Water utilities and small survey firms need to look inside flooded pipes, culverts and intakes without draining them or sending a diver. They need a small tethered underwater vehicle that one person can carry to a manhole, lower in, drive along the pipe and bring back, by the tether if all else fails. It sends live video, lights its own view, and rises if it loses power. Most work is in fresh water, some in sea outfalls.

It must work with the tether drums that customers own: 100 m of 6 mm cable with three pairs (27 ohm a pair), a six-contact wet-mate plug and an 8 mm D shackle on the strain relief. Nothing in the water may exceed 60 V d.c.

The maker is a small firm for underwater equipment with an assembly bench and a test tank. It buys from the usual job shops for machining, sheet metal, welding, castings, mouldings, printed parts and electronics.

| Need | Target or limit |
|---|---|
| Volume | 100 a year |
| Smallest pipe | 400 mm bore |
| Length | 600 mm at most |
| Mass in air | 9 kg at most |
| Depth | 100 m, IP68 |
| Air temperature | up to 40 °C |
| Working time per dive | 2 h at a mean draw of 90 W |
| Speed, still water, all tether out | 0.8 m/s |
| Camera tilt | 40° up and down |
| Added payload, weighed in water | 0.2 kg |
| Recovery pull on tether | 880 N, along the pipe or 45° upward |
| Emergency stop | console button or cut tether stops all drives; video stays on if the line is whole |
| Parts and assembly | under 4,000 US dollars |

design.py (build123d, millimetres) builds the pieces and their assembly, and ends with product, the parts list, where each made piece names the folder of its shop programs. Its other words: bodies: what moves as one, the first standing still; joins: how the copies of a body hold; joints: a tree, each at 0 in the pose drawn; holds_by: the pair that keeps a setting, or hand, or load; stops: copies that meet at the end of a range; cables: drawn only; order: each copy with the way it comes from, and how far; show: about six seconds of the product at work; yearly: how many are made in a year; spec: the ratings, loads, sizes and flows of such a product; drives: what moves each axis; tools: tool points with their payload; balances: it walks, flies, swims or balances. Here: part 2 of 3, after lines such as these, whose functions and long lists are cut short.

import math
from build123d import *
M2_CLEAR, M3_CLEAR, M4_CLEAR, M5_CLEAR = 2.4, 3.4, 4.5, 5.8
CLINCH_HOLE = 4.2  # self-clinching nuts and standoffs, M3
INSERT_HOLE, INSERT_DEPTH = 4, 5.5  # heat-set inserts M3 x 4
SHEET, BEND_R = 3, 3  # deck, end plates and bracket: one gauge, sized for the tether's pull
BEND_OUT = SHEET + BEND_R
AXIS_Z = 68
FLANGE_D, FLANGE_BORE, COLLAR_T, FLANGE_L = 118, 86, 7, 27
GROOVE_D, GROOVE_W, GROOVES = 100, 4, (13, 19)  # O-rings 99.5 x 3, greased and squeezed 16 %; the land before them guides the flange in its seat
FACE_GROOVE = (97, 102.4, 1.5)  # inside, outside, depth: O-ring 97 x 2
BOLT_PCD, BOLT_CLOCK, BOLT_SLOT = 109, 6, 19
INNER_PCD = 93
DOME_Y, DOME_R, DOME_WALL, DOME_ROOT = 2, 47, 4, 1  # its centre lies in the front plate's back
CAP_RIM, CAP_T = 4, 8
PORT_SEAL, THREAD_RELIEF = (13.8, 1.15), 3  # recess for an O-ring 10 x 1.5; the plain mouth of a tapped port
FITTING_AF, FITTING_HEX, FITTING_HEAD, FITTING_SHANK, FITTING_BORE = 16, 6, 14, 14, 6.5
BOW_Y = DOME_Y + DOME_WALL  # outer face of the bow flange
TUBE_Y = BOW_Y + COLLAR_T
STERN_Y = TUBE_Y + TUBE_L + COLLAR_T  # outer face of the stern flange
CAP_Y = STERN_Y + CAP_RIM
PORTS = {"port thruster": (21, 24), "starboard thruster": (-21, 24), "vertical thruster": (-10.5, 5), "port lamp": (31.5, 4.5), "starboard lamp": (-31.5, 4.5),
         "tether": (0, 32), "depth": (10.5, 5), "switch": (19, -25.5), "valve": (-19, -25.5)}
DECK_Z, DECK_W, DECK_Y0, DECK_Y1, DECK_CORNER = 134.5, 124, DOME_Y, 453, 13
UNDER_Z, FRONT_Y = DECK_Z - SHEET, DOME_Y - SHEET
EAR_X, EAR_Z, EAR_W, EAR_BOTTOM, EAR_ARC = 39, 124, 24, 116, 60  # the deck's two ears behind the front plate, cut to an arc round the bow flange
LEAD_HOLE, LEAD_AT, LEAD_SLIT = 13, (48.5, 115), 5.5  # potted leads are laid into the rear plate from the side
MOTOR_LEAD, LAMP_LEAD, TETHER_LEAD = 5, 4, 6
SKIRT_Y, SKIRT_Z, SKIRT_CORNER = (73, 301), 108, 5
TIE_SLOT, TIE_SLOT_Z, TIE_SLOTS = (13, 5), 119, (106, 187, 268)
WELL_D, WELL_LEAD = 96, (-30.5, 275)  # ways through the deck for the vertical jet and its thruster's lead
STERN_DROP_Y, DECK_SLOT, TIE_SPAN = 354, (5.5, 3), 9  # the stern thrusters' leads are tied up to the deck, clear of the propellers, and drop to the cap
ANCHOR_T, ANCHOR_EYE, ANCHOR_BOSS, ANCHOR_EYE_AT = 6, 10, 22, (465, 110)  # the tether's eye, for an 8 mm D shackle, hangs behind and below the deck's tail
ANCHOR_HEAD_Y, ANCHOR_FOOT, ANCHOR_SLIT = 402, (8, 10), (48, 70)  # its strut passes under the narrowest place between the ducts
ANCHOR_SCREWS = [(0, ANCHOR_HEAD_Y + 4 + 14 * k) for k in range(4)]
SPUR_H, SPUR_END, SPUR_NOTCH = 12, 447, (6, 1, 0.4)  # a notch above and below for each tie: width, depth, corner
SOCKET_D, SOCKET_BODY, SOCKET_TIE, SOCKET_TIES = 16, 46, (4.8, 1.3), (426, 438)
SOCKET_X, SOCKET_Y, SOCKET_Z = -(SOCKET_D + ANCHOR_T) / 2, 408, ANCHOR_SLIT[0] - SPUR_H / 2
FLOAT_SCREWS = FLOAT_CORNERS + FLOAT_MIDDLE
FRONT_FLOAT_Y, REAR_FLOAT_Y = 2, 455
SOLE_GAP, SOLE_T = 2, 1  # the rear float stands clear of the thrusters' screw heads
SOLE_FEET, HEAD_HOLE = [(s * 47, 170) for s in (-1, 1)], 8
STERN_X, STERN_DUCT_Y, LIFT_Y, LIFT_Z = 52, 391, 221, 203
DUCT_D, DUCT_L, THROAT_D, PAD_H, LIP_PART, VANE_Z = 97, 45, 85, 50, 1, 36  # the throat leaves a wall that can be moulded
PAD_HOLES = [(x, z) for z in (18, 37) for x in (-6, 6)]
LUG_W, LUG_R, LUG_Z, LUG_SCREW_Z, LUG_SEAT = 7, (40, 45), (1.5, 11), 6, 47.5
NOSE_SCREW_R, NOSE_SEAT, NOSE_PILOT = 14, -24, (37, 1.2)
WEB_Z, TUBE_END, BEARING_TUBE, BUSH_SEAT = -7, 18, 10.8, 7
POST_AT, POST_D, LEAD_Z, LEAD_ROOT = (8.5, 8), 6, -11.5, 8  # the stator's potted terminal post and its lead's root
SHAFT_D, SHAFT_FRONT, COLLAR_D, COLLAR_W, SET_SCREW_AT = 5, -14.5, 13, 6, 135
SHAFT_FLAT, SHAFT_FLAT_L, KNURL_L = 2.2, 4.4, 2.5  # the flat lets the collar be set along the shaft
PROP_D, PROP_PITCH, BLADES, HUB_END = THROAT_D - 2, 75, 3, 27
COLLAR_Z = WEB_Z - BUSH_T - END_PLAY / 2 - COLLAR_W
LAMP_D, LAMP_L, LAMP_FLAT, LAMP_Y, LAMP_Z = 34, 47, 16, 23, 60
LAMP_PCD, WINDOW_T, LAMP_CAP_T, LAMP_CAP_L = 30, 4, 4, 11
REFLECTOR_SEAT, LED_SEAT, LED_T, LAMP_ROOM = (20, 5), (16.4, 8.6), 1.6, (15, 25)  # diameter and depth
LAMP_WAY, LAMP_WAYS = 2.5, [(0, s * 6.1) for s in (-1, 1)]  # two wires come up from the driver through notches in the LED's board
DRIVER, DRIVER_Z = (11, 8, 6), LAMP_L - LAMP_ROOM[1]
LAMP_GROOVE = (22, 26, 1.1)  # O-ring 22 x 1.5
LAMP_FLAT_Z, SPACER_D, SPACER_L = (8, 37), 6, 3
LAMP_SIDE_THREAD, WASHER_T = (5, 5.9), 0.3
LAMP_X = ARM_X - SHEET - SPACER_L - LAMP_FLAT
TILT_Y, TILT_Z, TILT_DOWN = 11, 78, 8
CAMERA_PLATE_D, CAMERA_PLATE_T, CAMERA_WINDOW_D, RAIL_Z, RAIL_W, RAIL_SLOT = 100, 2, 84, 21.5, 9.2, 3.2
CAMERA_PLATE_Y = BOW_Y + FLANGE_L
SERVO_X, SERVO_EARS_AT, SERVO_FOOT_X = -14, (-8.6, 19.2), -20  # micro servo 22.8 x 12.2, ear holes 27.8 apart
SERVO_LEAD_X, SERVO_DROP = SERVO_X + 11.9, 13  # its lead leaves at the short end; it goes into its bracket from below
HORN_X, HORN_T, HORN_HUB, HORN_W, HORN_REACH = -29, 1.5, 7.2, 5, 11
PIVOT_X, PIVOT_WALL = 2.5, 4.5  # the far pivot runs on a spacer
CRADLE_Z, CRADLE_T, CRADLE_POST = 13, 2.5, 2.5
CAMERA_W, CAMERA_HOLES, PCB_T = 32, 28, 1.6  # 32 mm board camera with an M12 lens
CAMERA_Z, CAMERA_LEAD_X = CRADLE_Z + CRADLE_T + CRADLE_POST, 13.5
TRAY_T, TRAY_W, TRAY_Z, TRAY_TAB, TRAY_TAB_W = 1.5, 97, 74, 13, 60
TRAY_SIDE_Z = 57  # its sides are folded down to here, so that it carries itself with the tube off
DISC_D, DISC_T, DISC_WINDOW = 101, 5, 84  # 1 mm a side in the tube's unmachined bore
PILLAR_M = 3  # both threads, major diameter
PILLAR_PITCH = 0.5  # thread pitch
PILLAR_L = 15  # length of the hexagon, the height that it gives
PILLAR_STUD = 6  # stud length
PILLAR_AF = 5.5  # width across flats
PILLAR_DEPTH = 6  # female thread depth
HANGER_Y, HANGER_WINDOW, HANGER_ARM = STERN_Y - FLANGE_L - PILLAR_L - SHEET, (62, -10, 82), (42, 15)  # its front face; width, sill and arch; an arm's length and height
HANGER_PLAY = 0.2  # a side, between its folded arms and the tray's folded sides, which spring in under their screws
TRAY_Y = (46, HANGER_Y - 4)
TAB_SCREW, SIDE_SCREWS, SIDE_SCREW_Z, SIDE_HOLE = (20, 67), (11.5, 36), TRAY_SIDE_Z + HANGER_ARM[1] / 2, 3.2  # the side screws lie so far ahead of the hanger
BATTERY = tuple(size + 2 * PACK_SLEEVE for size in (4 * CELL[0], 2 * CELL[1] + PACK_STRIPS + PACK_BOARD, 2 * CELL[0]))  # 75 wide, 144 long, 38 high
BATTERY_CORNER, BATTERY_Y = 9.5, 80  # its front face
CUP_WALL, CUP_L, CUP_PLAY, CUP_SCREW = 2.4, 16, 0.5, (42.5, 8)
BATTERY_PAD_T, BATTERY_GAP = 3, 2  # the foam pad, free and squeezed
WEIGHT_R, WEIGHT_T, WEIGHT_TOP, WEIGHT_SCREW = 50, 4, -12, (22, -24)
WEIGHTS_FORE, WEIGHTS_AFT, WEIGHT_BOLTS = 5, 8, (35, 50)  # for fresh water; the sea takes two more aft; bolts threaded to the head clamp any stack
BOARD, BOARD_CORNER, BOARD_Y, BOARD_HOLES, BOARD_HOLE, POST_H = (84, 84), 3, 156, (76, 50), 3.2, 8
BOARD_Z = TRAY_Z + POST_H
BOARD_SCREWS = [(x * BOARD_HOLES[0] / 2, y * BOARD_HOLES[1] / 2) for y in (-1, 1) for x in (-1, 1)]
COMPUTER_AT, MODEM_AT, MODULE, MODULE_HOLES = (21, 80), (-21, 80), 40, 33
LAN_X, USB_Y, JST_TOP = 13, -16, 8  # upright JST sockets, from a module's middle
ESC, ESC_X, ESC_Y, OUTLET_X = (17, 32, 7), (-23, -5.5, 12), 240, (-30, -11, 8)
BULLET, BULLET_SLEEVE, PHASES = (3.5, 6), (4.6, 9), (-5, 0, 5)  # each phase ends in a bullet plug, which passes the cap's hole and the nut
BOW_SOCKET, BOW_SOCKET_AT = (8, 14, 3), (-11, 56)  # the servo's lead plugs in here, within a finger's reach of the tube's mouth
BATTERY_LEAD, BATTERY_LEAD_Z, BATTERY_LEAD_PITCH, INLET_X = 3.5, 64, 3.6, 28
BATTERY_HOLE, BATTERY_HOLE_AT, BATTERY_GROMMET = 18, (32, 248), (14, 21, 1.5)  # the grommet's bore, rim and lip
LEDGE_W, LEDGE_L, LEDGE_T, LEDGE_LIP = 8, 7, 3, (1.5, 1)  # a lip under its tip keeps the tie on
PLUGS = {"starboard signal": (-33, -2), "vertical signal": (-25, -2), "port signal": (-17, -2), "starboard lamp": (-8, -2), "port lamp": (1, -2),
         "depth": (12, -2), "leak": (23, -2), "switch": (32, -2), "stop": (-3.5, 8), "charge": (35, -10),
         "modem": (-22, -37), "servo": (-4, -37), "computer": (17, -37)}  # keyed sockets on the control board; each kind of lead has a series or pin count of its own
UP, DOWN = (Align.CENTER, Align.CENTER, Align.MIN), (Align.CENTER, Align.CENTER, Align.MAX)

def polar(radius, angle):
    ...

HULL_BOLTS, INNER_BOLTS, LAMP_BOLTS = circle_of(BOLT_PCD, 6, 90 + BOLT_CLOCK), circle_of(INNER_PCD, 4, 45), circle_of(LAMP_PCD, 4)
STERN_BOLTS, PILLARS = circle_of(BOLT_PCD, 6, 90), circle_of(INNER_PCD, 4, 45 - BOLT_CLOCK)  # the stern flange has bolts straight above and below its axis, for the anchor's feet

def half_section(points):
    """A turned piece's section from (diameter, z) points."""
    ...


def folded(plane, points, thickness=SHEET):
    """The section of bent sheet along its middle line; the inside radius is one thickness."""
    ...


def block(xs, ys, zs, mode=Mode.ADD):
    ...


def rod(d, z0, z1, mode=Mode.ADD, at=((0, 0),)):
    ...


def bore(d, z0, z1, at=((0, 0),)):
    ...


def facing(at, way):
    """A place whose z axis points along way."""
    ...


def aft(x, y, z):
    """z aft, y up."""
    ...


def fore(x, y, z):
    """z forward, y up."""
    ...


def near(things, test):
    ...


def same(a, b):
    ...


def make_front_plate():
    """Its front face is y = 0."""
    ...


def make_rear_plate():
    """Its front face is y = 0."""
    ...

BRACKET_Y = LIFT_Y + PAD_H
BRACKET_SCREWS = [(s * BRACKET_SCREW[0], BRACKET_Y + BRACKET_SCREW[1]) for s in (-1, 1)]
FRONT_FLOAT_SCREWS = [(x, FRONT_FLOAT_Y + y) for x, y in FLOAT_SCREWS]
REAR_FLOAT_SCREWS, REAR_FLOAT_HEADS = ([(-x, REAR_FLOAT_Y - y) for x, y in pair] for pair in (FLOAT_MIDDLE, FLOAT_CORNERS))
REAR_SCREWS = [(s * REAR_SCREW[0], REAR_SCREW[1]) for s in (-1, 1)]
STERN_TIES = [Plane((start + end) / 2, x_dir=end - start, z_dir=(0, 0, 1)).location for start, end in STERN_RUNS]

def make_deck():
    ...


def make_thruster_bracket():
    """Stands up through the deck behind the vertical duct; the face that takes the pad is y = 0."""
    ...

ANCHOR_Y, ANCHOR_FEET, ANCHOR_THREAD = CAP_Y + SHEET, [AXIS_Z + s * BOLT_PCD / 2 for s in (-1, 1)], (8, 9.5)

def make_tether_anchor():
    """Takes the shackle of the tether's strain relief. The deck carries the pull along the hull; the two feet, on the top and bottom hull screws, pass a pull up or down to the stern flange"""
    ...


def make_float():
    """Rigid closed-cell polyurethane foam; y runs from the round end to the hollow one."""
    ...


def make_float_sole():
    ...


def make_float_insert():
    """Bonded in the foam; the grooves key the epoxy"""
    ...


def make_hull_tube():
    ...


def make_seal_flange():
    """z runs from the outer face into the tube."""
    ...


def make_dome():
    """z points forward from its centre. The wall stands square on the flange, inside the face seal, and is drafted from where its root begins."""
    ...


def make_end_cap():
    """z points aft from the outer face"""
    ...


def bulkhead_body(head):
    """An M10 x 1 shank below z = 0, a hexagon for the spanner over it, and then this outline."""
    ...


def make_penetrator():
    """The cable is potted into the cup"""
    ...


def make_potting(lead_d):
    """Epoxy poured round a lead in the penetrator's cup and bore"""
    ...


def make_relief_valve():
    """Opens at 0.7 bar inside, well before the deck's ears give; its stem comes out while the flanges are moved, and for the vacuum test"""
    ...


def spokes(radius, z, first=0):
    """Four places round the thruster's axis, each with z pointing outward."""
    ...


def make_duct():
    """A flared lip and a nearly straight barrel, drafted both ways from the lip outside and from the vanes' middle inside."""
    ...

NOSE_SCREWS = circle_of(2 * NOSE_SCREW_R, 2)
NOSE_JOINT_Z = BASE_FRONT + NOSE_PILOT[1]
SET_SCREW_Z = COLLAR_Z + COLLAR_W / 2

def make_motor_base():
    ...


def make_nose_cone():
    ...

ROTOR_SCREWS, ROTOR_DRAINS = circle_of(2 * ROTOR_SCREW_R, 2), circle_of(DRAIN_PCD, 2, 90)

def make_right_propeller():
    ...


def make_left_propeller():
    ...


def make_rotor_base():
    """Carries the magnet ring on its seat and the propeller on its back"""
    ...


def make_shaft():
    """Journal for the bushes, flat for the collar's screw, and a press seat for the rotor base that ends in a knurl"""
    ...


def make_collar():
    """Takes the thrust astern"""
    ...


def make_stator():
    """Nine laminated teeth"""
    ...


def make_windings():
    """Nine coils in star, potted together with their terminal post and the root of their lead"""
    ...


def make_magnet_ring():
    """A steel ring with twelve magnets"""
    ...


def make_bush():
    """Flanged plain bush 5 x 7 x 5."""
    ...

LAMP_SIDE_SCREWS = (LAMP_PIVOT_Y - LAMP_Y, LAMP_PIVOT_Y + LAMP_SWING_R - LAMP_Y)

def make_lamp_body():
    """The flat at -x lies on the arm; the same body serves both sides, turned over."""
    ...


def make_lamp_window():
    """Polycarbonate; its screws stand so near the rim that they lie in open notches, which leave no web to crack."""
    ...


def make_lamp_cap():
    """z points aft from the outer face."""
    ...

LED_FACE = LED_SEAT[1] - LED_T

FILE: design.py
REFLECTOR_D, REFLECTOR_CONE, REFLECTOR_NOSE, REFLECTOR_Z = REFLECTOR_SEAT[0] - 0.1, (18.2, 8), 10.4, (0.1, LED_FACE - 0.8)


def make_reflector():
    """Rests on its own step, 2 mm over the LED's board; only its nose comes nearer, inside the solder pads."""
    (front, back), step = REFLECTOR_Z, REFLECTOR_SEAT[1]
    with BuildPart() as reflector:
        revolve(half_section([(REFLECTOR_CONE[0], front), (REFLECTOR_D, front), (REFLECTOR_D, step), (REFLECTOR_NOSE, step), (REFLECTOR_NOSE, back),
                              (REFLECTOR_CONE[1], back), (REFLECTOR_CONE[1], step)]), Axis.Z)
    return reflector.part


def make_led_module():
    """The emitter on its board, with a solder joint over each of the two holes."""
    with BuildPart() as led:
        rod(LED_SEAT[0] - 0.4, LED_FACE, LED_SEAT[1])
        rod(7, LED_FACE - 2.5, LED_FACE)
        fillet(led.edges().sort_by(Axis.Z)[0], 2)
        bore(LAMP_WAY, LED_FACE, LED_SEAT[1], LAMP_WAYS)
        for x, y in LAMP_WAYS:
            block((x - 0.5, x + 3), (y - 0.5, y + 0.5), (LED_FACE - 1, LED_FACE))
    return led.part


def make_led_driver():
    with BuildPart() as driver:
        Box(*DRIVER, align=UP)
    return driver.part


# ================================================================ camera
SERVO_FEET = [(SERVO_FOOT_X, s * RAIL_Z) for s in (-1, 1)]


def camera_plate_face():
    """A ring with two slotted rails and a middle bar; x as in the vehicle, y up."""
    with BuildSketch() as face:
        Circle(CAMERA_PLATE_D / 2)
        Circle(CAMERA_WINDOW_D / 2, mode=Mode.SUBTRACT)
        with Locations((0, -RAIL_Z), (0, RAIL_Z)):
            Rectangle(CAMERA_PLATE_D, RAIL_W)
        Rectangle(CAMERA_PLATE_D, 6.4)
        with GridLocations(28, 27, 2, 2):  # lugs for a fixed camera
            Circle(3.4)
        with GridLocations(28, 31, 2, 2):
            Rectangle(6.8, 4)
        Circle(CAMERA_PLATE_D / 2, mode=Mode.INTERSECT)
        with Locations((0, -RAIL_Z), (0, RAIL_Z)):
            SlotOverall(68, RAIL_SLOT, mode=Mode.SUBTRACT)
        with Locations((-26, 0), (26, 0)):
            SlotOverall(24, 2.2, mode=Mode.SUBTRACT)
        with GridLocations(28, 27, 2, 2):
            Circle(M2_CLEAR / 2, mode=Mode.SUBTRACT)
        with Locations(*INNER_BOLTS):
            Circle(M3_CLEAR / 2, mode=Mode.SUBTRACT)
    return face.sketch


def make_camera_plate():
    with BuildPart() as plate:
        extrude(camera_plate_face(), -CAMERA_PLATE_T)
    return plate.part


def make_servo_bracket():
    """A housing for the servo, open below, on two feet; the origin is on the tilt axis, with the vehicle's directions"""
    back, drop, end = CAMERA_PLATE_Y - TILT_Y, AXIS_Z - TILT_Z, PIVOT_X + PIVOT_WALL
    with BuildPart() as bracket:
        with BuildSketch(Plane.YZ.offset(SERVO_X)):
            Circle(11.5)
            with Locations((back / 2, 0)):
                Rectangle(back, 23)
            with Locations((0, 0)):
                Rectangle(60, 17, mode=Mode.INTERSECT)
        extrude(amount=7)
        with BuildSketch(Plane.YZ.offset(SERVO_X + 7)):
            Circle(11.5)
            Rectangle(60, 17, mode=Mode.INTERSECT)
        extrude(amount=end - SERVO_X - 7)
        block((SERVO_X, SERVO_X + 5), (back - 6, back), (drop - RAIL_Z - 4.5, drop + RAIL_Z + 4.5))
        for x, z in SERVO_FEET:
            block((x - 4.5, SERVO_X), (back - 6, back), (drop + z - 4.5 * (z < 0) - 4 * (z > 0), drop + z + 4.5))
            with Locations(facing((x, back, drop + z), (0, 1, 0))):
                Cylinder(INSERT_HOLE / 2, 6, align=DOWN, mode=Mode.SUBTRACT)
        block((SERVO_X - 1, PIVOT_X), (-6.35, 16.95), (-6.35 - SERVO_DROP, 6.35), Mode.SUBTRACT)
        block((SERVO_LEAD_X - 2.5, PIVOT_X), (-12, -6), (-9, 2.5), Mode.SUBTRACT)  # the lead's way out
        with Locations(*[facing((SERVO_X, y, 0), (-1, 0, 0)) for y in SERVO_EARS_AT]):
            Cylinder(0.8, 6.2, align=DOWN, mode=Mode.SUBTRACT)
        with Locations(facing((end, 0, 0), (1, 0, 0))):
            Cylinder(INSERT_HOLE / 2, PIVOT_WALL, align=DOWN, mode=Mode.SUBTRACT)
    return bracket.part


CAMERA_SCREWS = [(x * CAMERA_HOLES / 2, y * CAMERA_HOLES / 2) for y in (-1, 1) for x in (-1, 1)]
CRADLE_FAR, CRADLE_NEAR = (HORN_X - 2, HORN_X + HORN_T), (PIVOT_X + PIVOT_WALL + 0.6, PIVOT_X + PIVOT_WALL + SPACER_L)


def make_camera_cradle():
    with BuildPart() as cradle:
        with BuildSketch(Plane.XY.offset(CRADLE_Z)):
            RectangleRounded(CAMERA_W + 5, CAMERA_W + 3, 2)
            with Locations((CRADLE_FAR[0] / 2, 0)):
                Rectangle(-CRADLE_FAR[0], 13)
            with Locations((CAMERA_LEAD_X, 0)):  # the camera lead's way
                RectangleRounded(5, 12, 1.5, mode=Mode.SUBTRACT)
        extrude(amount=CRADLE_T)
        rod(5.6, CRADLE_Z + CRADLE_T, CAMERA_Z, at=CAMERA_SCREWS)
        bore(1.7, CRADLE_Z, CAMERA_Z, CAMERA_SCREWS)
        for x0, x1 in (CRADLE_FAR, CRADLE_NEAR):
            with BuildSketch(Plane.YZ.offset(x0)):
                Circle(6.5)
                with Locations((0, CRADLE_Z / 2)):
                    Rectangle(13, CRADLE_Z)
            extrude(amount=x1 - x0)
        with BuildSketch(Plane.YZ.offset(HORN_X)):  # the horn slides into this channel
            Circle(HORN_HUB / 2 + 0.15)
            with Locations((0, -4)):
                Rectangle(HORN_HUB + 0.3, 8)
            with Locations((0, HORN_REACH / 2 + 0.2)):
                Rectangle(HORN_W + 0.3, HORN_REACH + 0.4)
        extrude(amount=HORN_T, mode=Mode.SUBTRACT)
        for x, d in ((CRADLE_FAR[1], M2_CLEAR), (CRADLE_NEAR[1], SPACER_D + 0.4)):
            with Locations(facing((x, 0, 0), (1, 0, 0))):
                Cylinder(d / 2, 4, align=DOWN, mode=Mode.SUBTRACT)
    return cradle.part


def make_servo_case():
    """The ears' underside is z = 0 and the output's axis z; the long end lies toward -x."""
    with BuildPart() as case:
        block((-16.7, 6.1), (-6.1, 6.1), (-15.9, 6.8))
        block((-21.45, 10.85), (-6.1, 6.1), (0, 2.5))
        rod(11.6, 6.8, 10.8)
        rod(5.6, 6.8, 10.8, at=[(-6.6, 0)])
        bore(5, 8.8, 10.8)
        bore(2, 0, 2.5, [(-y, 0) for y in SERVO_EARS_AT])
    return case.part


def make_servo_output():
    with BuildPart() as output:
        rod(4.8, 8.8, 13.8)
        bore(2, 9.8, 13.8)
    return output.part


def make_servo_horn():
    top = SERVO_X - HORN_X
    with BuildPart() as horn:
        rod(HORN_HUB, 11.3, top)
        block((0, HORN_REACH), (-HORN_W / 2, HORN_W / 2), (top - HORN_T, top))
        bore(4.8, 11.3, 13.8)
        bore(M2_CLEAR, 13.8, top)
    return horn.part


def make_camera_board():
    with BuildPart() as board:
        with BuildSketch():
            RectangleRounded(CAMERA_W, CAMERA_W, 2)
        extrude(amount=PCB_T)
        bore(M2_CLEAR, 0, PCB_T, CAMERA_SCREWS)
        for x, y, w, h in ((12, 6, 4, 6), (-12, 6, 4, 5), (12, -5, 3, 4), (0, 12, 10, 4)):
            block((x - w / 2, x + w / 2), (y - h / 2, y + h / 2), (PCB_T, PCB_T + 1.2))
        block((CAMERA_LEAD_X - 1.5, CAMERA_LEAD_X + 1.5), (-4, 4), (-2, 0))  # USB socket
    return board.part


def make_camera_lens():
    with BuildPart() as lens:
        block((-8, 8), (-8, 8), (PCB_T, 5))
        revolve(half_section([(0, 5), (14, 5), (14, 10), (12, 10), (12, 12), (15, 12), (15, 16.5), (14, 17), (11, 17), (7, 16), (0, 16.5)]), Axis.Z)
    return lens.part


def make_camera_socket():
    with BuildPart() as socket:
        block((-9, 9), (-15, -11), (PCB_T, PCB_T + 4))
    return socket.part


# ================================================================ tray and electrics
TRAY_TOP = TRAY_Z + TRAY_T
CUP_YS = (BATTERY_Y, BATTERY_Y + BATTERY[1])
CUP_SCREWS = [(s * CUP_SCREW[0], y + way * CUP_SCREW[1]) for y, way in zip(CUP_YS, (1, -1)) for s in (-1, 1)]
MODULE_SCREWS = [(x * MODULE_HOLES / 2, y * MODULE_HOLES / 2) for y in (-1, 1) for x in (-1, 1)]
POSTS = [(x, BOARD_Y + y) for x, y in BOARD_SCREWS] + [(a + x, b + y) for a, b in (COMPUTER_AT, MODEM_AT) for x, y in MODULE_SCREWS]


TRAY_FLAT_X, TRAY_FLAT_Y = TRAY_W / 2 - 2 * TRAY_T, TRAY_Y[0] + 2 * TRAY_T  # where the sides' and the tab's bends begin
TRAY_INSIDE_X = TRAY_W / 2 - TRAY_T
ARM_FACE_X = TRAY_INSIDE_X - HANGER_PLAY  # the hanger's arms lie inside the tray's sides


def tray_face():
    """The tray's level part, up to where its bends begin."""
    with BuildSketch() as face:
        with Locations((0, (TRAY_FLAT_Y + TRAY_Y[1]) / 2)):
            Rectangle(2 * TRAY_FLAT_X, TRAY_Y[1] - TRAY_FLAT_Y)
        with Locations(BATTERY_HOLE_AT):
            Circle(BATTERY_HOLE / 2, mode=Mode.SUBTRACT)
        with Locations(*POSTS):
            Circle(CLINCH_HOLE / 2, mode=Mode.SUBTRACT)
    return face.sketch


def tray_side(top):
    """A side of the tray, in y and z."""
    with BuildSketch() as face:
        with Locations(((TRAY_FLAT_Y + TRAY_Y[1]) / 2, (top + TRAY_SIDE_Z) / 2)):
            Rectangle(TRAY_Y[1] - TRAY_FLAT_Y, top - TRAY_SIDE_Z)
        fillet(face.vertices().group_by(Axis.Y)[0], 3)
        with Locations(*[(HANGER_Y - ahead, SIDE_SCREW_Z) for ahead in SIDE_SCREWS]):
            Circle(SIDE_HOLE / 2, mode=Mode.SUBTRACT)
    return face.sketch


def make_tray():
    """A channel with a tab for the disc at its fore end."""
    mid, low, tab = TRAY_Z + TRAY_T / 2, TRAY_TOP - 2 * TRAY_T, TRAY_Y[0] + TRAY_T / 2
    with BuildPart() as tray:
        extrude(Plane.XY.offset(TRAY_Z) * tray_face(), TRAY_T)
        extrude(folded(Plane.YZ, [(TRAY_FLAT_Y + 1, mid), (tab, mid), (tab, TRAY_TOP - TRAY_TAB)], TRAY_T), TRAY_TAB_W / 2, both=True)
        fillet(tray.edges().filter_by(Axis.Y).group_by(Axis.Z)[0], 3)
        with Locations(*[facing((s * TAB_SCREW[0], TRAY_Y[0], TAB_SCREW[1]), (0, -1, 0)) for s in (-1, 1)]):
            Cylinder(CLINCH_HOLE / 2, TRAY_T, align=DOWN, mode=Mode.SUBTRACT)
        for s in (1, -1):
            side = s * (TRAY_W - TRAY_T) / 2
            extrude(folded(Plane.XZ.offset(-TRAY_FLAT_Y), [(s * (TRAY_FLAT_X - 1), mid), (side, mid), (side, low - 1)], TRAY_T), TRAY_Y[1] - TRAY_FLAT_Y, dir=(0, 1, 0))
            extrude(Plane.YZ.offset(side) * tray_side(low), TRAY_T / 2, both=True)
        bore(M3_CLEAR, TRAY_Z, TRAY_TOP, CUP_SCREWS)
    return tray.part


WEIGHT_SCREWS = [(s * WEIGHT_SCREW[0], WEIGHT_SCREW[1]) for s in (-1, 1)]
TAB_SCREWS = [(s * TAB_SCREW[0], TAB_SCREW[1] - AXIS_Z) for s in (-1, 1)]


def bulkhead_face():
    """What disc and hanger share: the round, the weights' bolt holes, and a notch through which bilge water runs to the leak probe."""
    with BuildSketch() as face:
        Circle(DISC_D / 2)
        with Locations((0, -DISC_D / 2)):
            Circle(5, mode=Mode.SUBTRACT)
        with Locations(*WEIGHT_SCREWS):
            Circle(M5_CLEAR / 2, mode=Mode.SUBTRACT)
    return face.sketch


def disc_face():
    with BuildSketch() as window:
        Circle(DISC_WINDOW / 2)
        with Locations((0, TRAY_TOP - AXIS_Z)):
            Rectangle(DISC_D, DISC_D, align=(Align.CENTER, Align.MIN), mode=Mode.INTERSECT)
        fillet([v for v in window.vertices() if v.Y < DISC_WINDOW / 4], 4)
    with BuildSketch() as face:
        add(bulkhead_face())
        add(window.sketch, mode=Mode.SUBTRACT)
        with Locations(*TAB_SCREWS):
            Circle(1.8, mode=Mode.SUBTRACT)
    return face.sketch


def make_tray_disc():
    with BuildPart() as disc:
        extrude(disc_face(), DISC_T)
    return disc.part


HANGER_FLAT_X, HANGER_ARM_Y = ARM_FACE_X - BEND_OUT, SIDE_SCREW_Z - AXIS_Z


def hanger_face():
    """The hanger's upright part, up to where its arms' bends begin; x as in the vehicle, y up."""
    width, sill, arch = HANGER_WINDOW
    with BuildSketch() as window:
        Circle(arch / 2)
        with Locations((0, sill)):
            Rectangle(width, arch, align=(Align.CENTER, Align.MIN), mode=Mode.INTERSECT)
        fillet(window.vertices(), 4)
    with BuildSketch() as face:
        add(bulkhead_face())
        Rectangle(2 * HANGER_FLAT_X, DISC_D + 2, mode=Mode.INTERSECT)
        add(window.sketch, mode=Mode.SUBTRACT)
        with Locations(*PILLARS):
            Circle(M3_CLEAR / 2, mode=Mode.SUBTRACT)
    return face.sketch


def make_tray_hanger():
    """Stands on the stern flange's four pillars and holds the tray's sides by two arms; z points forward from its front face."""
    (reach, high), mid = HANGER_ARM, ARM_FACE_X - SHEET / 2
    with BuildPart() as hanger:
        extrude(hanger_face(), -SHEET)
        for s in (1, -1):
            extrude(folded(Plane.XZ.offset(-HANGER_ARM_Y), [(s * (HANGER_FLAT_X - 1), -SHEET / 2), (s * mid, -SHEET / 2), (s * mid, reach)]), high / 2, both=True)
        fillet(hanger.edges().filter_by(Axis.X).group_by(Axis.Z)[-1], 3)
        with Locations(*[facing((s * ARM_FACE_X, HANGER_ARM_Y, ahead), (s, 0, 0)) for s in (1, -1) for ahead in SIDE_SCREWS]):
            Cylinder(CLINCH_HOLE / 2, SHEET, align=DOWN, mode=Mode.SUBTRACT)
    return hanger.part


def weight_face():
    with BuildSketch() as face:
        Circle(WEIGHT_R)
        with Locations((0, WEIGHT_TOP)):
            Rectangle(2 * WEIGHT_R, 2 * WEIGHT_R, align=(Align.CENTER, Align.MAX), mode=Mode.INTERSECT)
        fillet([v for v in face.vertices() if same(v.Y, WEIGHT_TOP)], 3)
        with Locations(*[(x, y) for x, y in PILLARS if y < 0]):  # the driver's way to the hanger's screws
            Circle(5, mode=Mode.SUBTRACT)
        with Locations(*WEIGHT_SCREWS):
            Circle(M5_CLEAR / 2, mode=Mode.SUBTRACT)
    return face.sketch


def make_trim_weight():
    with BuildPart() as weight:
        extrude(weight_face(), WEIGHT_T)
    return weight.part


LEDGE_Z = BATTERY_LEAD_Z - BATTERY_LEAD / 2


def make_battery_cup():
    """Hangs under the tray (z = 0) round one end of the pack (y = 0). One piece serves both ends; the aft one's ledge carries the leads."""
    w, h = BATTERY[0] + 2 * CUP_PLAY, BATTERY[2] + BATTERY_GAP
    sill, tip, ledge = LEDGE_Z - TRAY_Z, -CUP_PLAY - CUP_WALL - LEDGE_L, [s * LEDGE_W / 2 - BATTERY_HOLE_AT[0] for s in (-1, 1)]
    with BuildPart() as cup:
        with BuildSketch(Plane.XZ.offset(CUP_WALL + CUP_PLAY)):
            Rectangle(w + 2 * CUP_WALL, h + CUP_WALL, align=(Align.CENTER, Align.MAX))
        extrude(amount=-CUP_L - CUP_WALL - CUP_PLAY)
        fillet(cup.edges().filter_by(Axis.Y).group_by(Axis.Z)[0], BATTERY_CORNER + CUP_WALL)
        block((0.3 - TRAY_INSIDE_X, TRAY_INSIDE_X - 0.3), (CUP_SCREW[1] - 5, CUP_SCREW[1] + 5), (-7, 0))
        chamfer(near(cup.edges().filter_by(Axis.Y), lambda c: same(c.Z, 0) and abs(c.X) > CUP_SCREW[0]), 1)  # clears the tray's bends
        with BuildSketch(Plane.XZ.offset(CUP_PLAY)) as room:
            Rectangle(w, h, align=(Align.CENTER, Align.MAX))
            fillet(room.vertices().group_by(Axis.Y)[0], BATTERY_CORNER)
        extrude(amount=-CUP_L - 1, mode=Mode.SUBTRACT)
        block((ledge[0], -ledge[0]), (-CUP_WALL - 1, 0), (sill, 0), Mode.SUBTRACT)  # the leads' way out
        block(ledge, (tip, -CUP_PLAY), (sill - LEDGE_T, sill))
        block(ledge, (tip, tip + LEDGE_LIP[0]), (sill - LEDGE_T - LEDGE_LIP[1], sill))
        bore(INSERT_HOLE, -INSERT_DEPTH, 0, [(s * CUP_SCREW[0], CUP_SCREW[1]) for s in (-1, 1)])
    return cup.part


def make_battery():
    """Sixteen 18650 cells and, at the far end, their protection board, in one shrink sleeve."""
    with BuildPart() as pack:
        with BuildSketch(Plane.XZ):
            RectangleRounded(BATTERY[0], BATTERY[2], BATTERY_CORNER, align=(Align.CENTER, Align.MAX))
        extrude(amount=-BATTERY[1])
    return pack.part


def pad_face():
    with BuildSketch() as face:
        RectangleRounded(BATTERY[0] - 2, BATTERY[1] - 2, 4)
    return face.sketch


def make_battery_pad():
    """Soft foam: presses the pack into its cups and keeps it off the tray's standoffs."""
    with BuildPart() as pad:
        extrude(pad_face(), -BATTERY_PAD_T)
    return pad.part


def make_control_board():
    with BuildPart() as board:
        with BuildSketch():
            RectangleRounded(*BOARD, BOARD_CORNER)
        extrude(amount=PCB_T)
        bore(BOARD_HOLE, 0, PCB_T, BOARD_SCREWS)
    return board.part


def make_computer():
    with BuildPart() as computer:
        block((-MODULE / 2, MODULE / 2), (-MODULE / 2, MODULE / 2), (0, PCB_T))
        bore(BOARD_HOLE, 0, PCB_T, MODULE_SCREWS)
        block((-LAN_X - 2.5, -LAN_X + 2.5), (-5, 5), (PCB_T, JST_TOP))  # Ethernet
        block((-5, 5), (USB_Y - 2.5, USB_Y + 2.5), (PCB_T, JST_TOP))  # USB
        block((2, 16), (-4, 10), (PCB_T, 7))  # processor under its heat sink
        block((-10, 2), (14, 19), (PCB_T, 8))  # supply and serial port
    return computer.part


def make_tether_modem():
    with BuildPart() as modem:
        block((-MODULE / 2, MODULE / 2), (-MODULE / 2, MODULE / 2), (0, PCB_T))
        bore(BOARD_HOLE, 0, PCB_T, MODULE_SCREWS)
        block((LAN_X - 2.5, LAN_X + 2.5), (-5, 5), (PCB_T, JST_TOP))  # Ethernet
        block((-15, -3), (-8, 6), (PCB_T, 9))  # line transformer
        block((-11, 11), (13, 19), (PCB_T, 10))  # supply and line terminals
    return modem.part


def make_speed_controller():
    with BuildPart() as esc:
        Box(*ESC, align=UP)
        fillet(esc.edges().filter_by(Axis.Y).group_by(Axis.Z)[-1], 1.5)
        with Locations(*[facing((x, ESC[1] / 2, ESC[2] / 2), (0, 1, 0)) for x in PHASES]):
            Cylinder(BULLET[0] / 2, BULLET[1], align=DOWN, mode=Mode.SUBTRACT)
    return esc.part


def make_phase_plug():
    with BuildPart() as plug:
        revolve(half_section([(0, -BULLET[1]), (BULLET[0] - 1, -BULLET[1]), (BULLET[0], 0.5 - BULLET[1]), (BULLET[0], 0), (BULLET_SLEEVE[0], 0), BULLET_SLEEVE, (0, BULLET_SLEEVE[1])]), Axis.Z)
    return plug.part


def make_servo_socket():
    with BuildPart() as socket:
        Box(*BOW_SOCKET, align=UP)
    return socket.part


def make_leak_probe():
    with BuildPart() as probe:
        block((-6, 6), (-3, 3), (0, 3))
    return probe.part


def make_depth_sensor():
    with BuildPart() as sensor:
        bulkhead_body([(15, FITTING_HEX), (15, 9), (13, 10), (4, 10), (4, 8), (0, 8)])
    return sensor.part


def make_power_switch():
    with BuildPart() as switch:
        bulkhead_body([(15, FITTING_HEX), (15, 9), (11, 9), (11, 11), (17, 11), (17, 19), (15, 20), (0, 20)])
    return switch.part


def make_tether_socket():
    """Moulded on its lead, with its blanking cap on; z points aft from the boot's tip."""
    body = SOCKET_BODY
    with BuildPart() as socket:
        revolve(half_section([(0, 0), (8, 0), (SOCKET_D, 14), (SOCKET_D, body), (19, body), (19, body + 16), (16, body + 18), (0, body + 18)]), Axis.Z)
    return socket.part


# ================================================================ standard parts
def hex_socket(across, z0, z1):
    with BuildSketch(Plane.XY.offset(z0)) as section:
        RegularPolygon(across / 2, 6, major_radius=False)
    extrude(section.sketch, z1 - z0, mode=Mode.SUBTRACT)


def shank(m, length):
    return [(0, -length), (0.76 * m, -length), (m, 0.12 * m - length), (m, 0)]


def cap_screw(m, length):
    head, key = {2: (3.8, 1.5), 3: (5.5, 2.5), 5: (8.5, 4)}[m]
    with BuildPart() as screw:
        revolve(half_section([*shank(m, length), (head, 0), (head, 0.9 * m), (0.9 * head, m), (0, m)]), Axis.Z)
        hex_socket(key, 0.45 * m, m)
    return screw.part


def button_screw(m, length):
    head, key = {3: (5.7, 2), 4: (7.6, 2.5)}[m]
    with BuildPart() as screw:
        revolve(half_section([*shank(m, length), (head, 0), (head, 0.08 * m), (0.91 * head, 0.22 * m), (0.7 * head, 0.43 * m), (0.45 * head, 0.55 * m), (0, 0.55 * m)]), Axis.Z)
        hex_socket(key, 0.2 * m, m)
    return screw.part


def hex_bolt(m, length):
    across, high = {5: (8, 3.5)}[m]
    with BuildPart() as bolt:
        with BuildSketch():
            RegularPolygon(across / 2, 6, major_radius=False)
        extrude(amount=high)
        revolve(half_section([*shank(m, length), (0, 0)]), Axis.Z)
    return bolt.part


def tapping_screw(d, length):
    head, high = 1.9 * d, 0.83 * d
    with BuildPart() as screw:
        revolve(half_section([(0, -length), (0.2 * d, -length), (d, 0.8 * d - length), (d, 0), (head, 0), (head, 0.55 * high), (0.66 * head, high), (0, high)]), Axis.Z)
        block((-0.45 * d, 0.45 * d), (-0.1 * d, 0.1 * d), (0.5 * high, high), Mode.SUBTRACT)
        block((-0.1 * d, 0.1 * d), (-0.45 * d, 0.45 * d), (0.5 * high, high), Mode.SUBTRACT)
    return screw.part


def set_screw(m, length):
    with BuildPart() as screw:
        revolve(half_section([*shank(m, length), (0, 0)]), Axis.Z)
        hex_socket(m / 2, -0.4 * m, 0)
    return screw.part


def hex_nut(m, across, high, collar=0):
    with BuildPart() as nut:
        with BuildSketch():
            RegularPolygon(across / 2, 6, major_radius=False)
        extrude(amount=high)
        if collar:
            rod(0.93 * across, high, high + collar)
        bore(m, 0, high + collar)
    return nut.part


def sleeve(outside, inside, z0, z1):
    with BuildPart() as part:
        rod(outside, z0, z1)
        if inside:
            bore(inside, z0, z1)
    return part.part


def clinch_nut():
    with BuildPart() as nut:
        revolve(half_section([(3, -0.9), (CLINCH_HOLE, -0.9), (CLINCH_HOLE, 0), (6.3, 0), (6.3, 1.5), (3, 1.5)]), Axis.Z)
    return nut.part

def make_pillar_standoff():
    up, down = (Align.CENTER, Align.CENTER, Align.MIN), (Align.CENTER, Align.CENTER, Align.MAX)
    with BuildPart() as standoff:
        Cylinder(0.59 * PILLAR_AF, PILLAR_L, align=up)
        chamfer(standoff.edges().filter_by(GeomType.CIRCLE), 0.08 * PILLAR_AF)  # turned ends, which cut the hexagon's corners
        with BuildSketch():
            RegularPolygon(PILLAR_AF / 2, 6, major_radius=False, rotation=30)
        extrude(amount=PILLAR_L, mode=Mode.INTERSECT)
        with Locations((0, 0, PILLAR_L)):
            Cylinder(PILLAR_M / 2, PILLAR_DEPTH, align=down, mode=Mode.SUBTRACT)  # female thread, at its major diameter
        Cylinder(PILLAR_M / 2 - 0.65 * PILLAR_PITCH, 1.5 * PILLAR_PITCH, align=down)  # undercut
        with Locations((0, 0, -1.5 * PILLAR_PITCH)):
            Cylinder(PILLAR_M / 2, PILLAR_STUD - 1.5 * PILLAR_PITCH, align=down)  # stud
        chamfer(standoff.edges().group_by(Axis.Z)[0], 0.6 * PILLAR_PITCH)
    return standoff.part


def o_ring(inside, cord):
    with BuildPart() as ring:
        Torus((inside + cord) / 2, cord / 2)
    return ring.part


def make_grommet():
    with BuildPart() as grommet:
        revolve(half_section([(10, -1.5), (16, -1.5), (16.6, 0), (LEAD_HOLE, 0), (LEAD_HOLE, SHEET), (16.6, SHEET), (16, SHEET + 1.5), (10, SHEET + 1.5)]), Axis.Z)
    return grommet.part


def make_tray_grommet():
    inside, rim, lip = BATTERY_GROMMET
    with BuildPart() as grommet:
        revolve(half_section([(inside, -lip), (rim, -lip), (rim, 0), (BATTERY_HOLE, 0), (BATTERY_HOLE, TRAY_T), (rim, TRAY_T), (rim, TRAY_T + lip), (inside, TRAY_T + lip)]), Axis.Z)
        fillet(near(grommet.edges().filter_by(GeomType.CIRCLE), lambda c: not -1 < c.Z < TRAY_T + 1), 1)
    return grommet.part


def make_battery_lead_tie():
    """Closed round the cup's ledge, whose top is z = 0, and the two leads on it."""
    with BuildPart() as tie:
        with BuildSketch(Plane.XZ):
            with Locations((0, (BATTERY_LEAD - LEDGE_T) / 2)):
                RectangleRounded(LEDGE_W + 2, LEDGE_T + BATTERY_LEAD + 2, 1.4)
                Rectangle(LEDGE_W, LEDGE_T + BATTERY_LEAD, mode=Mode.SUBTRACT)
        extrude(amount=1.25, both=True)
        block((-LEDGE_W / 2 - 4, -LEDGE_W / 2 - 0.5), (-2.2, 2.2), (-LEDGE_T, 1.5))
    return tie.part


TIE_TOP = TIE_SLOT_Z - TIE_SLOT[1] / 2


def make_cable_tie():
    """Closed round a strip of the deck and a lead; at a skirt, the outer face is x = 0."""
    top, bottom = TIE_TOP, SKIRT_Z
    with BuildPart() as tie:
        with BuildSketch(Plane.XZ):
            with Locations((-TIE_SPAN / 2, (top + bottom) / 2)):
                RectangleRounded(TIE_SPAN + 2, top - bottom + 2, 1.4)
                Rectangle(TIE_SPAN, top - bottom, mode=Mode.SUBTRACT)
        extrude(amount=1.25, both=True)
        block((-5, -0.5), (-2.2, 2.2), (bottom - 4, bottom - 0.5))
    return tie.part


def make_socket_tie():
    """Closed round the tether's socket, which is its origin, and the neck of the anchor's spur, which lies toward -x."""
    (width, t), radius, neck = SOCKET_TIE, SOCKET_D / 2, SPUR_H / 2 - SPUR_NOTCH[1]
    far, leaves = -radius - ANCHOR_T, 180 - 2 * math.degrees(math.atan(neck / radius))  # where the strap leaves the socket for the spur's edge
    with BuildPart() as tie:
        with BuildSketch():
            for grow, mode in ((t, Mode.ADD), (0, Mode.SUBTRACT)):
                (x, y), edge = polar(radius + grow, leaves), neck + grow
                bend = x - (y - edge) * y / -x
                Circle(radius + grow, mode=mode)
                Polygon((x, y), (bend, edge), (far - grow, edge), (far - grow, -edge), (bend, -edge), (x, -y), align=None, mode=mode)
        extrude(amount=width / 2, both=True)
        block((far - 5.6, far - 0.5), (-neck - t, 0), (-4, 4))
    return tie.part


# ================================================================ places
X, Y, Z = Vector(1, 0, 0), Vector(0, 1, 0), Vector(0, 0, 1)
FLIP = Rot(180, 0, 0)
BOW, STERN, CAP = aft(0, BOW_Y, AXIS_Z), fore(0, STERN_Y, AXIS_Z) * Rot(0, 0, -BOLT_CLOCK), aft(0, CAP_Y, AXIS_Z)
THRUSTER_NAMES = ("port", "starboard", "vertical")
THRUSTERS = [aft(STERN_X, STERN_DUCT_Y, UNDER_Z - PAD_H), aft(-STERN_X, STERN_DUCT_Y, UNDER_Z - PAD_H),
             Plane((0, LIFT_Y, LIFT_Z), x_dir=(-1, 0, 0), z_dir=(0, 0, -1)).location]
ROTORS = [t * Rot(0, 0, angle) for t, angle in zip(THRUSTERS, (165, 15, 45))]
LAMPS = [aft(LAMP_X, LAMP_Y, LAMP_Z), aft(-LAMP_X, LAMP_Y, LAMP_Z) * Rot(0, 0, 180)]
FLOATS = [Pos(0, FRONT_FLOAT_Y, DECK_Z), Pos(0, REAR_FLOAT_Y, DECK_Z + SOLE_GAP + SOLE_T) * Rot(0, 0, 180)]
CRADLE = fore(0, TILT_Y, TILT_Z) * Rot(TILT_DOWN, 0, 0)
CAMERA = CRADLE * Pos(0, 0, CAMERA_Z)
PIVOT = facing((PIVOT_X + PIVOT_WALL, TILT_Y, TILT_Z), X)
SERVO = Plane((SERVO_X, TILT_Y, TILT_Z), x_dir=(0, -1, 0), z_dir=(-1, 0, 0)).location
HORN = CRADLE * Plane((SERVO_X, 0, 0), x_dir=(0, 0, 1), z_dir=(-1, 0, 0)).location
DISC, HANGER = fore(0, TRAY_Y[0], AXIS_Z), fore(0, HANGER_Y, AXIS_Z)
SIDE_PLACES = [facing((s * ARM_FACE_X, HANGER_Y - ahead, SIDE_SCREW_Z), (s, 0, 0)) for s in (1, -1) for ahead in SIDE_SCREWS]
CUPS = [Pos(0, CUP_YS[0], TRAY_Z), Pos(0, CUP_YS[1], TRAY_Z) * Rot(0, 0, 180)]
PENETRATED = list(PORTS)[:6]
SOCKET = aft(SOCKET_X, SOCKET_Y, SOCKET_Z)
ESC_OF = {"port": ESC_X[2], "starboard": ESC_X[0], "vertical": ESC_X[1]}
ESC_FRONT, ESC_BACK, ESC_Z = ESC_Y - ESC[1] / 2, ESC_Y + ESC[1] / 2, TRAY_TOP + ESC[2] / 2
LAMP_ENDS = [lamp * Pos(0, 0, LAMP_L + LAMP_CAP_T) for lamp in LAMPS]
PROBE = fore(0, STERN_Y - FLANGE_L, AXIS_Z - INNER_PCD / 2 - 0.5)
TIE_Y = TIE_SLOTS[0] - 4.5
LEDGE_TIE_Y = CUP_YS[1] + CUP_PLAY + CUP_WALL + (LEDGE_L - LEDGE_LIP[0]) / 2


def port(name):
    return aft(PORTS[name][0], CAP_Y, AXIS_Z + PORTS[name][1])


def on(places, points, z=0, turn=Location()):
    """Each of the points at height z in each of the places."""
    return [place * Pos(x, y, z) * turn for place in places for x, y in points]


HERE = [Location()]

if __name__ == "__main__":
    flange, foam, float_insert, penetrator = make_seal_flange(), make_float(), make_float_insert(), make_penetrator()
    duct, motor_base, nose, right_propeller = make_duct(), make_motor_base(), make_nose_cone(), make_right_propeller()
    rotor_base, shaft, collar, bush = make_rotor_base(), make_shaft(), make_collar(), make_bush()
    stator, windings, magnet_ring = make_stator(), make_windings(), make_magnet_ring()
    lamp_body, window, lamp_cap, reflector, led = make_lamp_body(), make_lamp_window(), make_lamp_cap(), make_reflector(), make_led_module()
    weight, cup, esc, tie, socket_tie = make_trim_weight(), make_battery_cup(), make_speed_controller(), make_cable_tie(), make_socket_tie()
    driver, phase_plug, washer = make_led_driver(), make_phase_plug(), sleeve(5, 2.2, 0, WASHER_T)
    m2x8, m3x8, m3x12, m3x20 = cap_screw(2, 8), cap_screw(3, 8), cap_screw(3, 12), cap_screw(3, 20)
    b3x6, b3x8, b3x10, b4x12 = button_screw(3, 6), button_screw(3, 8), button_screw(3, 10), button_screw(4, 12)
    arm_screw, small_screw, grub = tapping_screw(2.2, 9.5), tapping_screw(2.2, 6.5), set_screw(3, 4)
    (fore_bolt, aft_bolt), lock_nut, port_nut = [hex_bolt(5, length) for length in WEIGHT_BOLTS], hex_nut(5, 8, 4.7, 1.5), hex_nut(10, FITTING_AF, 5)
    insert, clinch, post, standoff, spacer = sleeve(INSERT_HOLE, 3, -4, 0), clinch_nut(), sleeve(CLINCH_HOLE, 3, 0, POST_H), make_pillar_standoff(), sleeve(12, 4.3, 0, SOLE_GAP)
    short_spacer, grommet = sleeve(SPACER_D, 3.2, 0, SPACER_L), make_grommet()
    thruster_potting, lamp_potting = make_potting(MOTOR_LEAD), make_potting(LAMP_LEAD)
    radial_ring, face_ring, port_ring, lamp_ring = o_ring(99.5, 3), o_ring(97, 2), o_ring(10, 1.5), o_ring(22, 1.5)
    assembly = Compound(children=[
        aft(0, TUBE_Y, AXIS_Z) * make_hull_tube(),  # Hull tube-1
        *[place * flange for place in (BOW, STERN)],  # Seal flange
        *[place * Pos(0, 0, z + GROOVE_W / 2) * radial_ring for place in (BOW, STERN) for z in GROOVES],  # Radial O-ring
        *[place * Pos(0, 0, FACE_GROOVE[2] / 2) * face_ring for place in (BOW, STERN)],  # Face O-ring
        fore(0, DOME_Y, AXIS_Z) * Rot(0, 0, -2 * BOLT_CLOCK) * make_dome(),  # Dome-1
        Pos(0, FRONT_Y, 0) * make_front_plate(),  # Front plate-1
        CAP * make_end_cap(),  # End cap-1
        Pos(0, CAP_Y, 0) * make_rear_plate(),  # Rear plate-1
        *[aft(s * LEAD_AT[0], CAP_Y, LEAD_AT[1]) * grommet for s in (1, -1)],  # Grommet
        *[place * m3x12 for place in on([BOW], HULL_BOLTS, -DOME_WALL - SHEET, FLIP) + on([CAP], STERN_BOLTS[1:3] + STERN_BOLTS[4:], SHEET)],  # Hull screw
        *[place * Pos(0, 0, -PORT_SEAL[1] / 2) * port_ring for place in [port(name) for name in PORTS] + LAMP_ENDS],  # Fitting O-ring
        *[place * penetrator for place in [port(name) for name in PENETRATED] + LAMP_ENDS],  # Penetrator
        *[port(name + " thruster") * thruster_potting for name in THRUSTER_NAMES],  # Thruster lead potting
        *[place * lamp_potting for place in [port("port lamp"), port("starboard lamp")] + LAMP_ENDS],  # Lamp lead potting
        port("tether") * make_potting(TETHER_LEAD),  # Tether lead potting-1
        port("valve") * make_relief_valve(),  # Relief valve-1
        port("depth") * make_depth_sensor(),  # Depth sensor-1
        port("switch") * make_power_switch(),  # Power switch-1
        SOCKET * make_tether_socket(),  # Tether socket-1
        *[SOCKET * Pos(0, 0, y - SOCKET_Y) * socket_tie for y in SOCKET_TIES],  # Socket tie
        *[port(name) * Pos(0, 0, -CAP_T) * FLIP * Rot(0, 0, 30) * port_nut for name in PORTS],  # Fitting nut
        Location() * make_deck(),  # Deck-1
        Pos(*WELL_LEAD, UNDER_Z) * grommet,  # Grommet-3
        *[aft(x, DECK_Y0 + SHEET, EAR_Z) * clinch for x in (-EAR_X, EAR_X)],  # Deck nut
        *[place * clinch for place in on(HERE, REAR_SCREWS, DECK_Z)],  # Deck nut
        *[fore(x, FRONT_Y, EAR_Z) * m3x8 for x in (-EAR_X, EAR_X)],  # Deck screw
        *[place * m3x8 for place in on(HERE, REAR_SCREWS, UNDER_Z - SHEET, FLIP)],  # Deck screw
        Pos(0, BRACKET_Y, 0) * make_thruster_bracket(),  # Thruster bracket-1
        *[place * clinch for place in on(HERE, BRACKET_SCREWS, UNDER_Z - SHEET, FLIP)],  # Bracket nut
        *[place * b3x8 for place in on(HERE, BRACKET_SCREWS, DECK_Z)],  # Bracket screw, thread lock
        Location() * make_tether_anchor(),  # Tether anchor-1
        *[place * b3x10 for place in on(HERE, ANCHOR_SCREWS, DECK_Z)],  # Anchor screw, thread lock
        *[aft(0, ANCHOR_Y + ANCHOR_FOOT[0], z) * m3x20 for z in ANCHOR_FEET],  # Anchor foot screw
        *[place * foam for place in FLOATS],  # Float
        *[place * float_insert for place in on(FLOATS, FLOAT_SCREWS)],  # Float insert
        FLOATS[1] * Pos(0, 0, -SOLE_T) * make_float_sole(),  # Float sole-1
        *[place * spacer for place in on(FLOATS[1:], FLOAT_SCREWS + SOLE_FEET, -SOLE_T - SOLE_GAP)],  # Float spacer
        *[place * b4x12 for place in on(HERE, FRONT_FLOAT_SCREWS + REAR_FLOAT_SCREWS, UNDER_Z, FLIP) + on(HERE, REAR_FLOAT_HEADS, DECK_Z, FLIP)],  # Float screw
        *[t * duct for t in THRUSTERS],  # Duct
        *[t * facing((x, PAD_H, z), (0, 1, 0)) * insert for t in THRUSTERS for x, z in PAD_HOLES],  # Pad insert
        *[t * facing((x, PAD_H + SHEET, z), (0, 1, 0)) * b3x8 for t in THRUSTERS for x, z in PAD_HOLES],  # Pad screw, nylon patch
        *[t * motor_base for t in THRUSTERS],  # Motor base
        *[t * place * arm_screw for t in THRUSTERS for place in spokes(LUG_SEAT, LUG_SCREW_Z)],  # Arm screw
        *[t * place * bush for t in THRUSTERS for place in (Pos(0, 0, WEB_Z) * FLIP, Pos(0, 0, TUBE_END))],  # Shaft bush
        *[t * stator for t in THRUSTERS],  # Stator
        *[t * windings for t in THRUSTERS],  # Stator windings
        *[t * nose for t in THRUSTERS],  # Nose cone
        *[place * insert for place in on(THRUSTERS, NOSE_SCREWS, NOSE_JOINT_Z, FLIP)],  # Nose insert
        *[place * m3x12 for place in on(THRUSTERS, NOSE_SCREWS, NOSE_SEAT, FLIP)],  # Nose screw, thread lock
        *[r * rotor_base for r in ROTORS],  # Rotor base
        *[r * magnet_ring for r in ROTORS],  # Magnet ring
        *[t * Rot(0, 0, SET_SCREW_AT) * shaft for t in THRUSTERS],  # Propeller shaft
        *[t * Pos(0, 0, COLLAR_Z) * Rot(0, 0, SET_SCREW_AT) * collar for t in THRUSTERS],  # Shaft collar
        *[t * spokes(SHAFT_FLAT + 4, SET_SCREW_Z, SET_SCREW_AT)[0] * grub for t in THRUSTERS],  # Collar screw, thread lock
        *[r * right_propeller for r in (ROTORS[0], ROTORS[2])],  # Right propeller
        ROTORS[1] * make_left_propeller(),  # Left propeller-1
        *[place * b3x6 for place in on(ROTORS, ROTOR_SCREWS, HUB_END)],  # Hub screw, thread lock
        *[lamp * lamp_body for lamp in LAMPS],  # Lamp body
        *[lamp * led for lamp in LAMPS],  # LED module
        *[lamp * Pos(0, 0, DRIVER_Z) * driver for lamp in LAMPS],  # LED driver
        *[lamp * reflector for lamp in LAMPS],  # Reflector
        *[lamp * Pos(0, 0, z) * lamp_ring for lamp in LAMPS for z in (LAMP_GROOVE[2] / 2, LAMP_L - LAMP_GROOVE[2] / 2)],  # Lamp O-ring
        *[lamp * window for lamp in LAMPS],  # Lamp window
        *[place * washer for place in on(LAMPS, LAMP_BOLTS, -WINDOW_T, FLIP)],  # Window washer
        *[place * m2x8 for place in on(LAMPS, LAMP_BOLTS, -WINDOW_T - WASHER_T, FLIP)],  # Window screw
        *[place * lamp_cap for place in LAMP_ENDS],  # Lamp cap
        *[place * m2x8 for place in on(LAMP_ENDS, LAMP_BOLTS)],  # Lamp cap screw
        *[lamp * facing((-LAMP_FLAT, 0, z), (-1, 0, 0)) * short_spacer for lamp in LAMPS for z in LAMP_SIDE_SCREWS],  # Lamp spacer
        *[lamp * facing((-LAMP_FLAT - SPACER_L - SHEET, 0, z), (-1, 0, 0)) * b3x10 for lamp in LAMPS for z in LAMP_SIDE_SCREWS],  # Lamp screw, nylon patch
        *[Pos(s * DECK_W / 2, TIE_Y, 0) * Rot(0, 0, 90 - 90 * s) * tie for s in (1, -1)],  # Cable tie
        *[place * Pos(0, TIE_SPAN / 2, DECK_Z - TIE_TOP) * Rot(0, 0, 90) * tie for place in STERN_TIES],  # Cable tie
        fore(0, CAMERA_PLATE_Y, AXIS_Z) * make_camera_plate(),  # Camera plate-1
        *[place * b3x6 for place in on([BOW], INNER_BOLTS, FLANGE_L + CAMERA_PLATE_T)],  # Camera plate screw
        Pos(0, TILT_Y, TILT_Z) * make_servo_bracket(),  # Servo bracket-1
        *[aft(x, CAMERA_PLATE_Y, AXIS_Z + z) * insert for x, z in SERVO_FEET],  # Foot insert
        *[aft(x, CAMERA_PLATE_Y + CAMERA_PLATE_T, AXIS_Z + z) * b3x6 for x, z in SERVO_FEET],  # Foot screw
        SERVO * make_servo_case(),  # Tilt servo-1
        HORN * make_servo_output(),  # Tilt servo output-1
        HORN * make_servo_horn(),  # Servo horn-1
        *[SERVO * Pos(-y, 0, 2.5) * tapping_screw(2, 8) for y in SERVO_EARS_AT],  # Servo screw
        CRADLE * make_camera_cradle(),  # Camera cradle-1
        HORN * Pos(0, 0, SERVO_X - CRADLE_FAR[0]) * cap_screw(2, 6),  # Horn screw, thread lock-1
        PIVOT * insert,  # Pivot insert-1
        PIVOT * short_spacer,  # Pivot spacer-1
        PIVOT * Pos(0, 0, SPACER_L) * b3x6,  # Pivot screw, thread lock-1
        CAMERA * make_camera_board(),  # Camera-1
        CAMERA * make_camera_lens(),  # Camera lens-1
        CAMERA * make_camera_socket(),  # Camera socket-1
        *[place * small_screw for place in on([CAMERA], CAMERA_SCREWS, PCB_T)],  # Camera screw
        Location() * make_tray(),  # Tray-1
        *[place * post for place in on(HERE, POSTS, TRAY_Z)],  # Board standoff
        DISC * make_tray_disc(),  # Tray disc-1
        HANGER * make_tray_hanger(),  # Tray hanger-1
        *[place * clinch for place in on([DISC], TAB_SCREWS, -TRAY_T, FLIP) + on(SIDE_PLACES, [(0, 0)], -SHEET, FLIP)],  # Tray nut
        *[place * b3x10 for place in on([DISC], TAB_SCREWS, DISC_T)],  # Disc screw
        *[place * b3x8 for place in on(SIDE_PLACES, [(0, 0)], HANGER_PLAY + TRAY_T)],  # Tray screw
        *[place * standoff for place in on([STERN], INNER_BOLTS, FLANGE_L)],  # Tray standoff
        *[place * b3x8 for place in on([HANGER], PILLARS)],  # Hanger screw
        *[DISC * Pos(0, 0, -WEIGHT_T * (k + 1)) * weight for k in range(WEIGHTS_FORE)],  # Trim weight
        *[HANGER * Pos(0, 0, WEIGHT_T * k) * weight for k in range(WEIGHTS_AFT)],  # Trim weight
        *[place * fore_bolt for place in on([DISC], WEIGHT_SCREWS, DISC_T)],  # Fore weight bolt
        *[place * aft_bolt for place in on([HANGER], WEIGHT_SCREWS, -SHEET, FLIP)],  # Aft weight bolt
        *[place * lock_nut for place in on([DISC], WEIGHT_SCREWS, -WEIGHT_T * WEIGHTS_FORE, FLIP) + on([HANGER], WEIGHT_SCREWS, WEIGHT_T * WEIGHTS_AFT)],  # Weight nut
        Pos(0, sum(CUP_YS) / 2, TRAY_Z) * make_battery_pad(),  # Battery pad-1
        CUPS[0] * Pos(0, 0, -BATTERY_GAP) * make_battery(),  # Battery-1
        *[place * cup for place in CUPS],  # Battery cup
        Pos(BATTERY_HOLE_AT[0], LEDGE_TIE_Y, LEDGE_Z) * make_battery_lead_tie(),  # Battery lead tie-1
        Pos(*BATTERY_HOLE_AT, TRAY_Z) * make_tray_grommet(),  # Tray grommet-1
        *[place * insert for place in on(HERE, CUP_SCREWS, TRAY_Z)],  # Cup insert
        *[place * b3x6 for place in on(HERE, CUP_SCREWS, TRAY_TOP)],  # Cup screw
        Pos(0, BOARD_Y, BOARD_Z) * make_control_board(),  # Control board-1
        Pos(*COMPUTER_AT, BOARD_Z) * make_computer(),  # Computer-1
        Pos(*MODEM_AT, BOARD_Z) * make_tether_modem(),  # Tether modem-1
        *[place * b3x6 for place in on(HERE, POSTS, BOARD_Z + PCB_T)],  # Board screw
        *[Pos(x, ESC_Y, TRAY_TOP) * esc for x in ESC_X],  # Speed controller
        *[aft(x + phase, ESC_BACK, ESC_Z) * phase_plug for x in ESC_X for phase in PHASES],  # Phase plug
        Pos(*BOW_SOCKET_AT, TRAY_TOP) * make_servo_socket(),  # Servo socket-1
        PROBE * make_leak_probe(),  # Leak probe-1
    ])


# ================================================================ cables
def lead(d, finish, *corners, start=()):
    """A cable on the frame through corners, each rounded to a little over three diameters."""
    points = [Vector(c) for c in corners]
    ways = [(b - a).normalized() for a, b in zip(points, points[1:])]
    through = [(points[0], ways[0])]
    for point, before, after in zip(points[1:], ways, ways[1:]):
        reach = 3.1 * d * math.tan(math.radians(before.get_angle(after) / 2))
        through += [(point - before * reach, before), (point + after * reach, after)]
    through.append((points[-1], ways[-1]))
    return {"d": d, "finish": finish, "through": [*start, *[["frame", [round(v, 2) for v in p], [round(v, 3) for v in w]] for p, w in through]]}


def at_port(name, y):
    return PORTS[name][0], y, AXIS_Z + PORTS[name][1]


def into_plug(name, z):
    """Down from the height z into a socket of the control board."""
    x, y = PLUGS[name]
    return (x, BOARD_Y + y, z), (x, BOARD_Y + y, BOARD_Z + PCB_T)


def poles(x, pitch):
    return ("red silicone", x + pitch / 2), ("black silicone", x - pitch / 2)


def spot(place, x=0, y=0, z=0):
    return (place * Pos(x, y, z)).position


INSIDE_Y, POWER_Z, BOARD_BACK = CAP_Y - FITTING_SHANK, BOARD_Z + PCB_T + 2.5, BOARD_Y + BOARD[1] / 2
RISER_Y = HANGER_Y + SHEET + 4  # the low fittings' leads climb behind the hanger
POST_TOPS = [spot(t, POST_AT[0], POST_AT[1] + LEAD_ROOT, LEAD_Z) for t in THRUSTERS]


def cores(name, radius):
    """Where three cores leave a penetrator inside the hull, from starboard to port, and their first corners."""
    x, y, z = at_port(name, INSIDE_Y)
    return [((x + dx, y, z + dz), (x + dx, y - 6, z + dz)) for dx, dz in (polar(radius, angle) for angle in (210, 90, 330))]


def motor_lead(name, *outside):
    """The sheathed lead as far as its penetrator, then its three phases to their plugs."""
    plug_y = ESC_BACK + BULLET_SLEEVE[1]
    return [lead(MOTOR_LEAD, "black rubber", *outside, at_port(name + " thruster", INSIDE_Y)),
            *[lead(1.8, colour, *start, (ESC_OF[name] + x, plug_y + 8, ESC_Z), (ESC_OF[name] + x, plug_y, ESC_Z))
              for start, x, colour in zip(cores(name + " thruster", 1.2), PHASES, ("blue silicone", "green silicone", "white silicone"))]]


def stern_lead(name, top):
    x, _, z = at_port(name + " thruster", 0)
    return motor_lead(name, top, (top.X, top.Y, UNDER_Z - 3), (x, STERN_DROP_Y, UNDER_Z - 3), (x, STERN_DROP_Y, z))
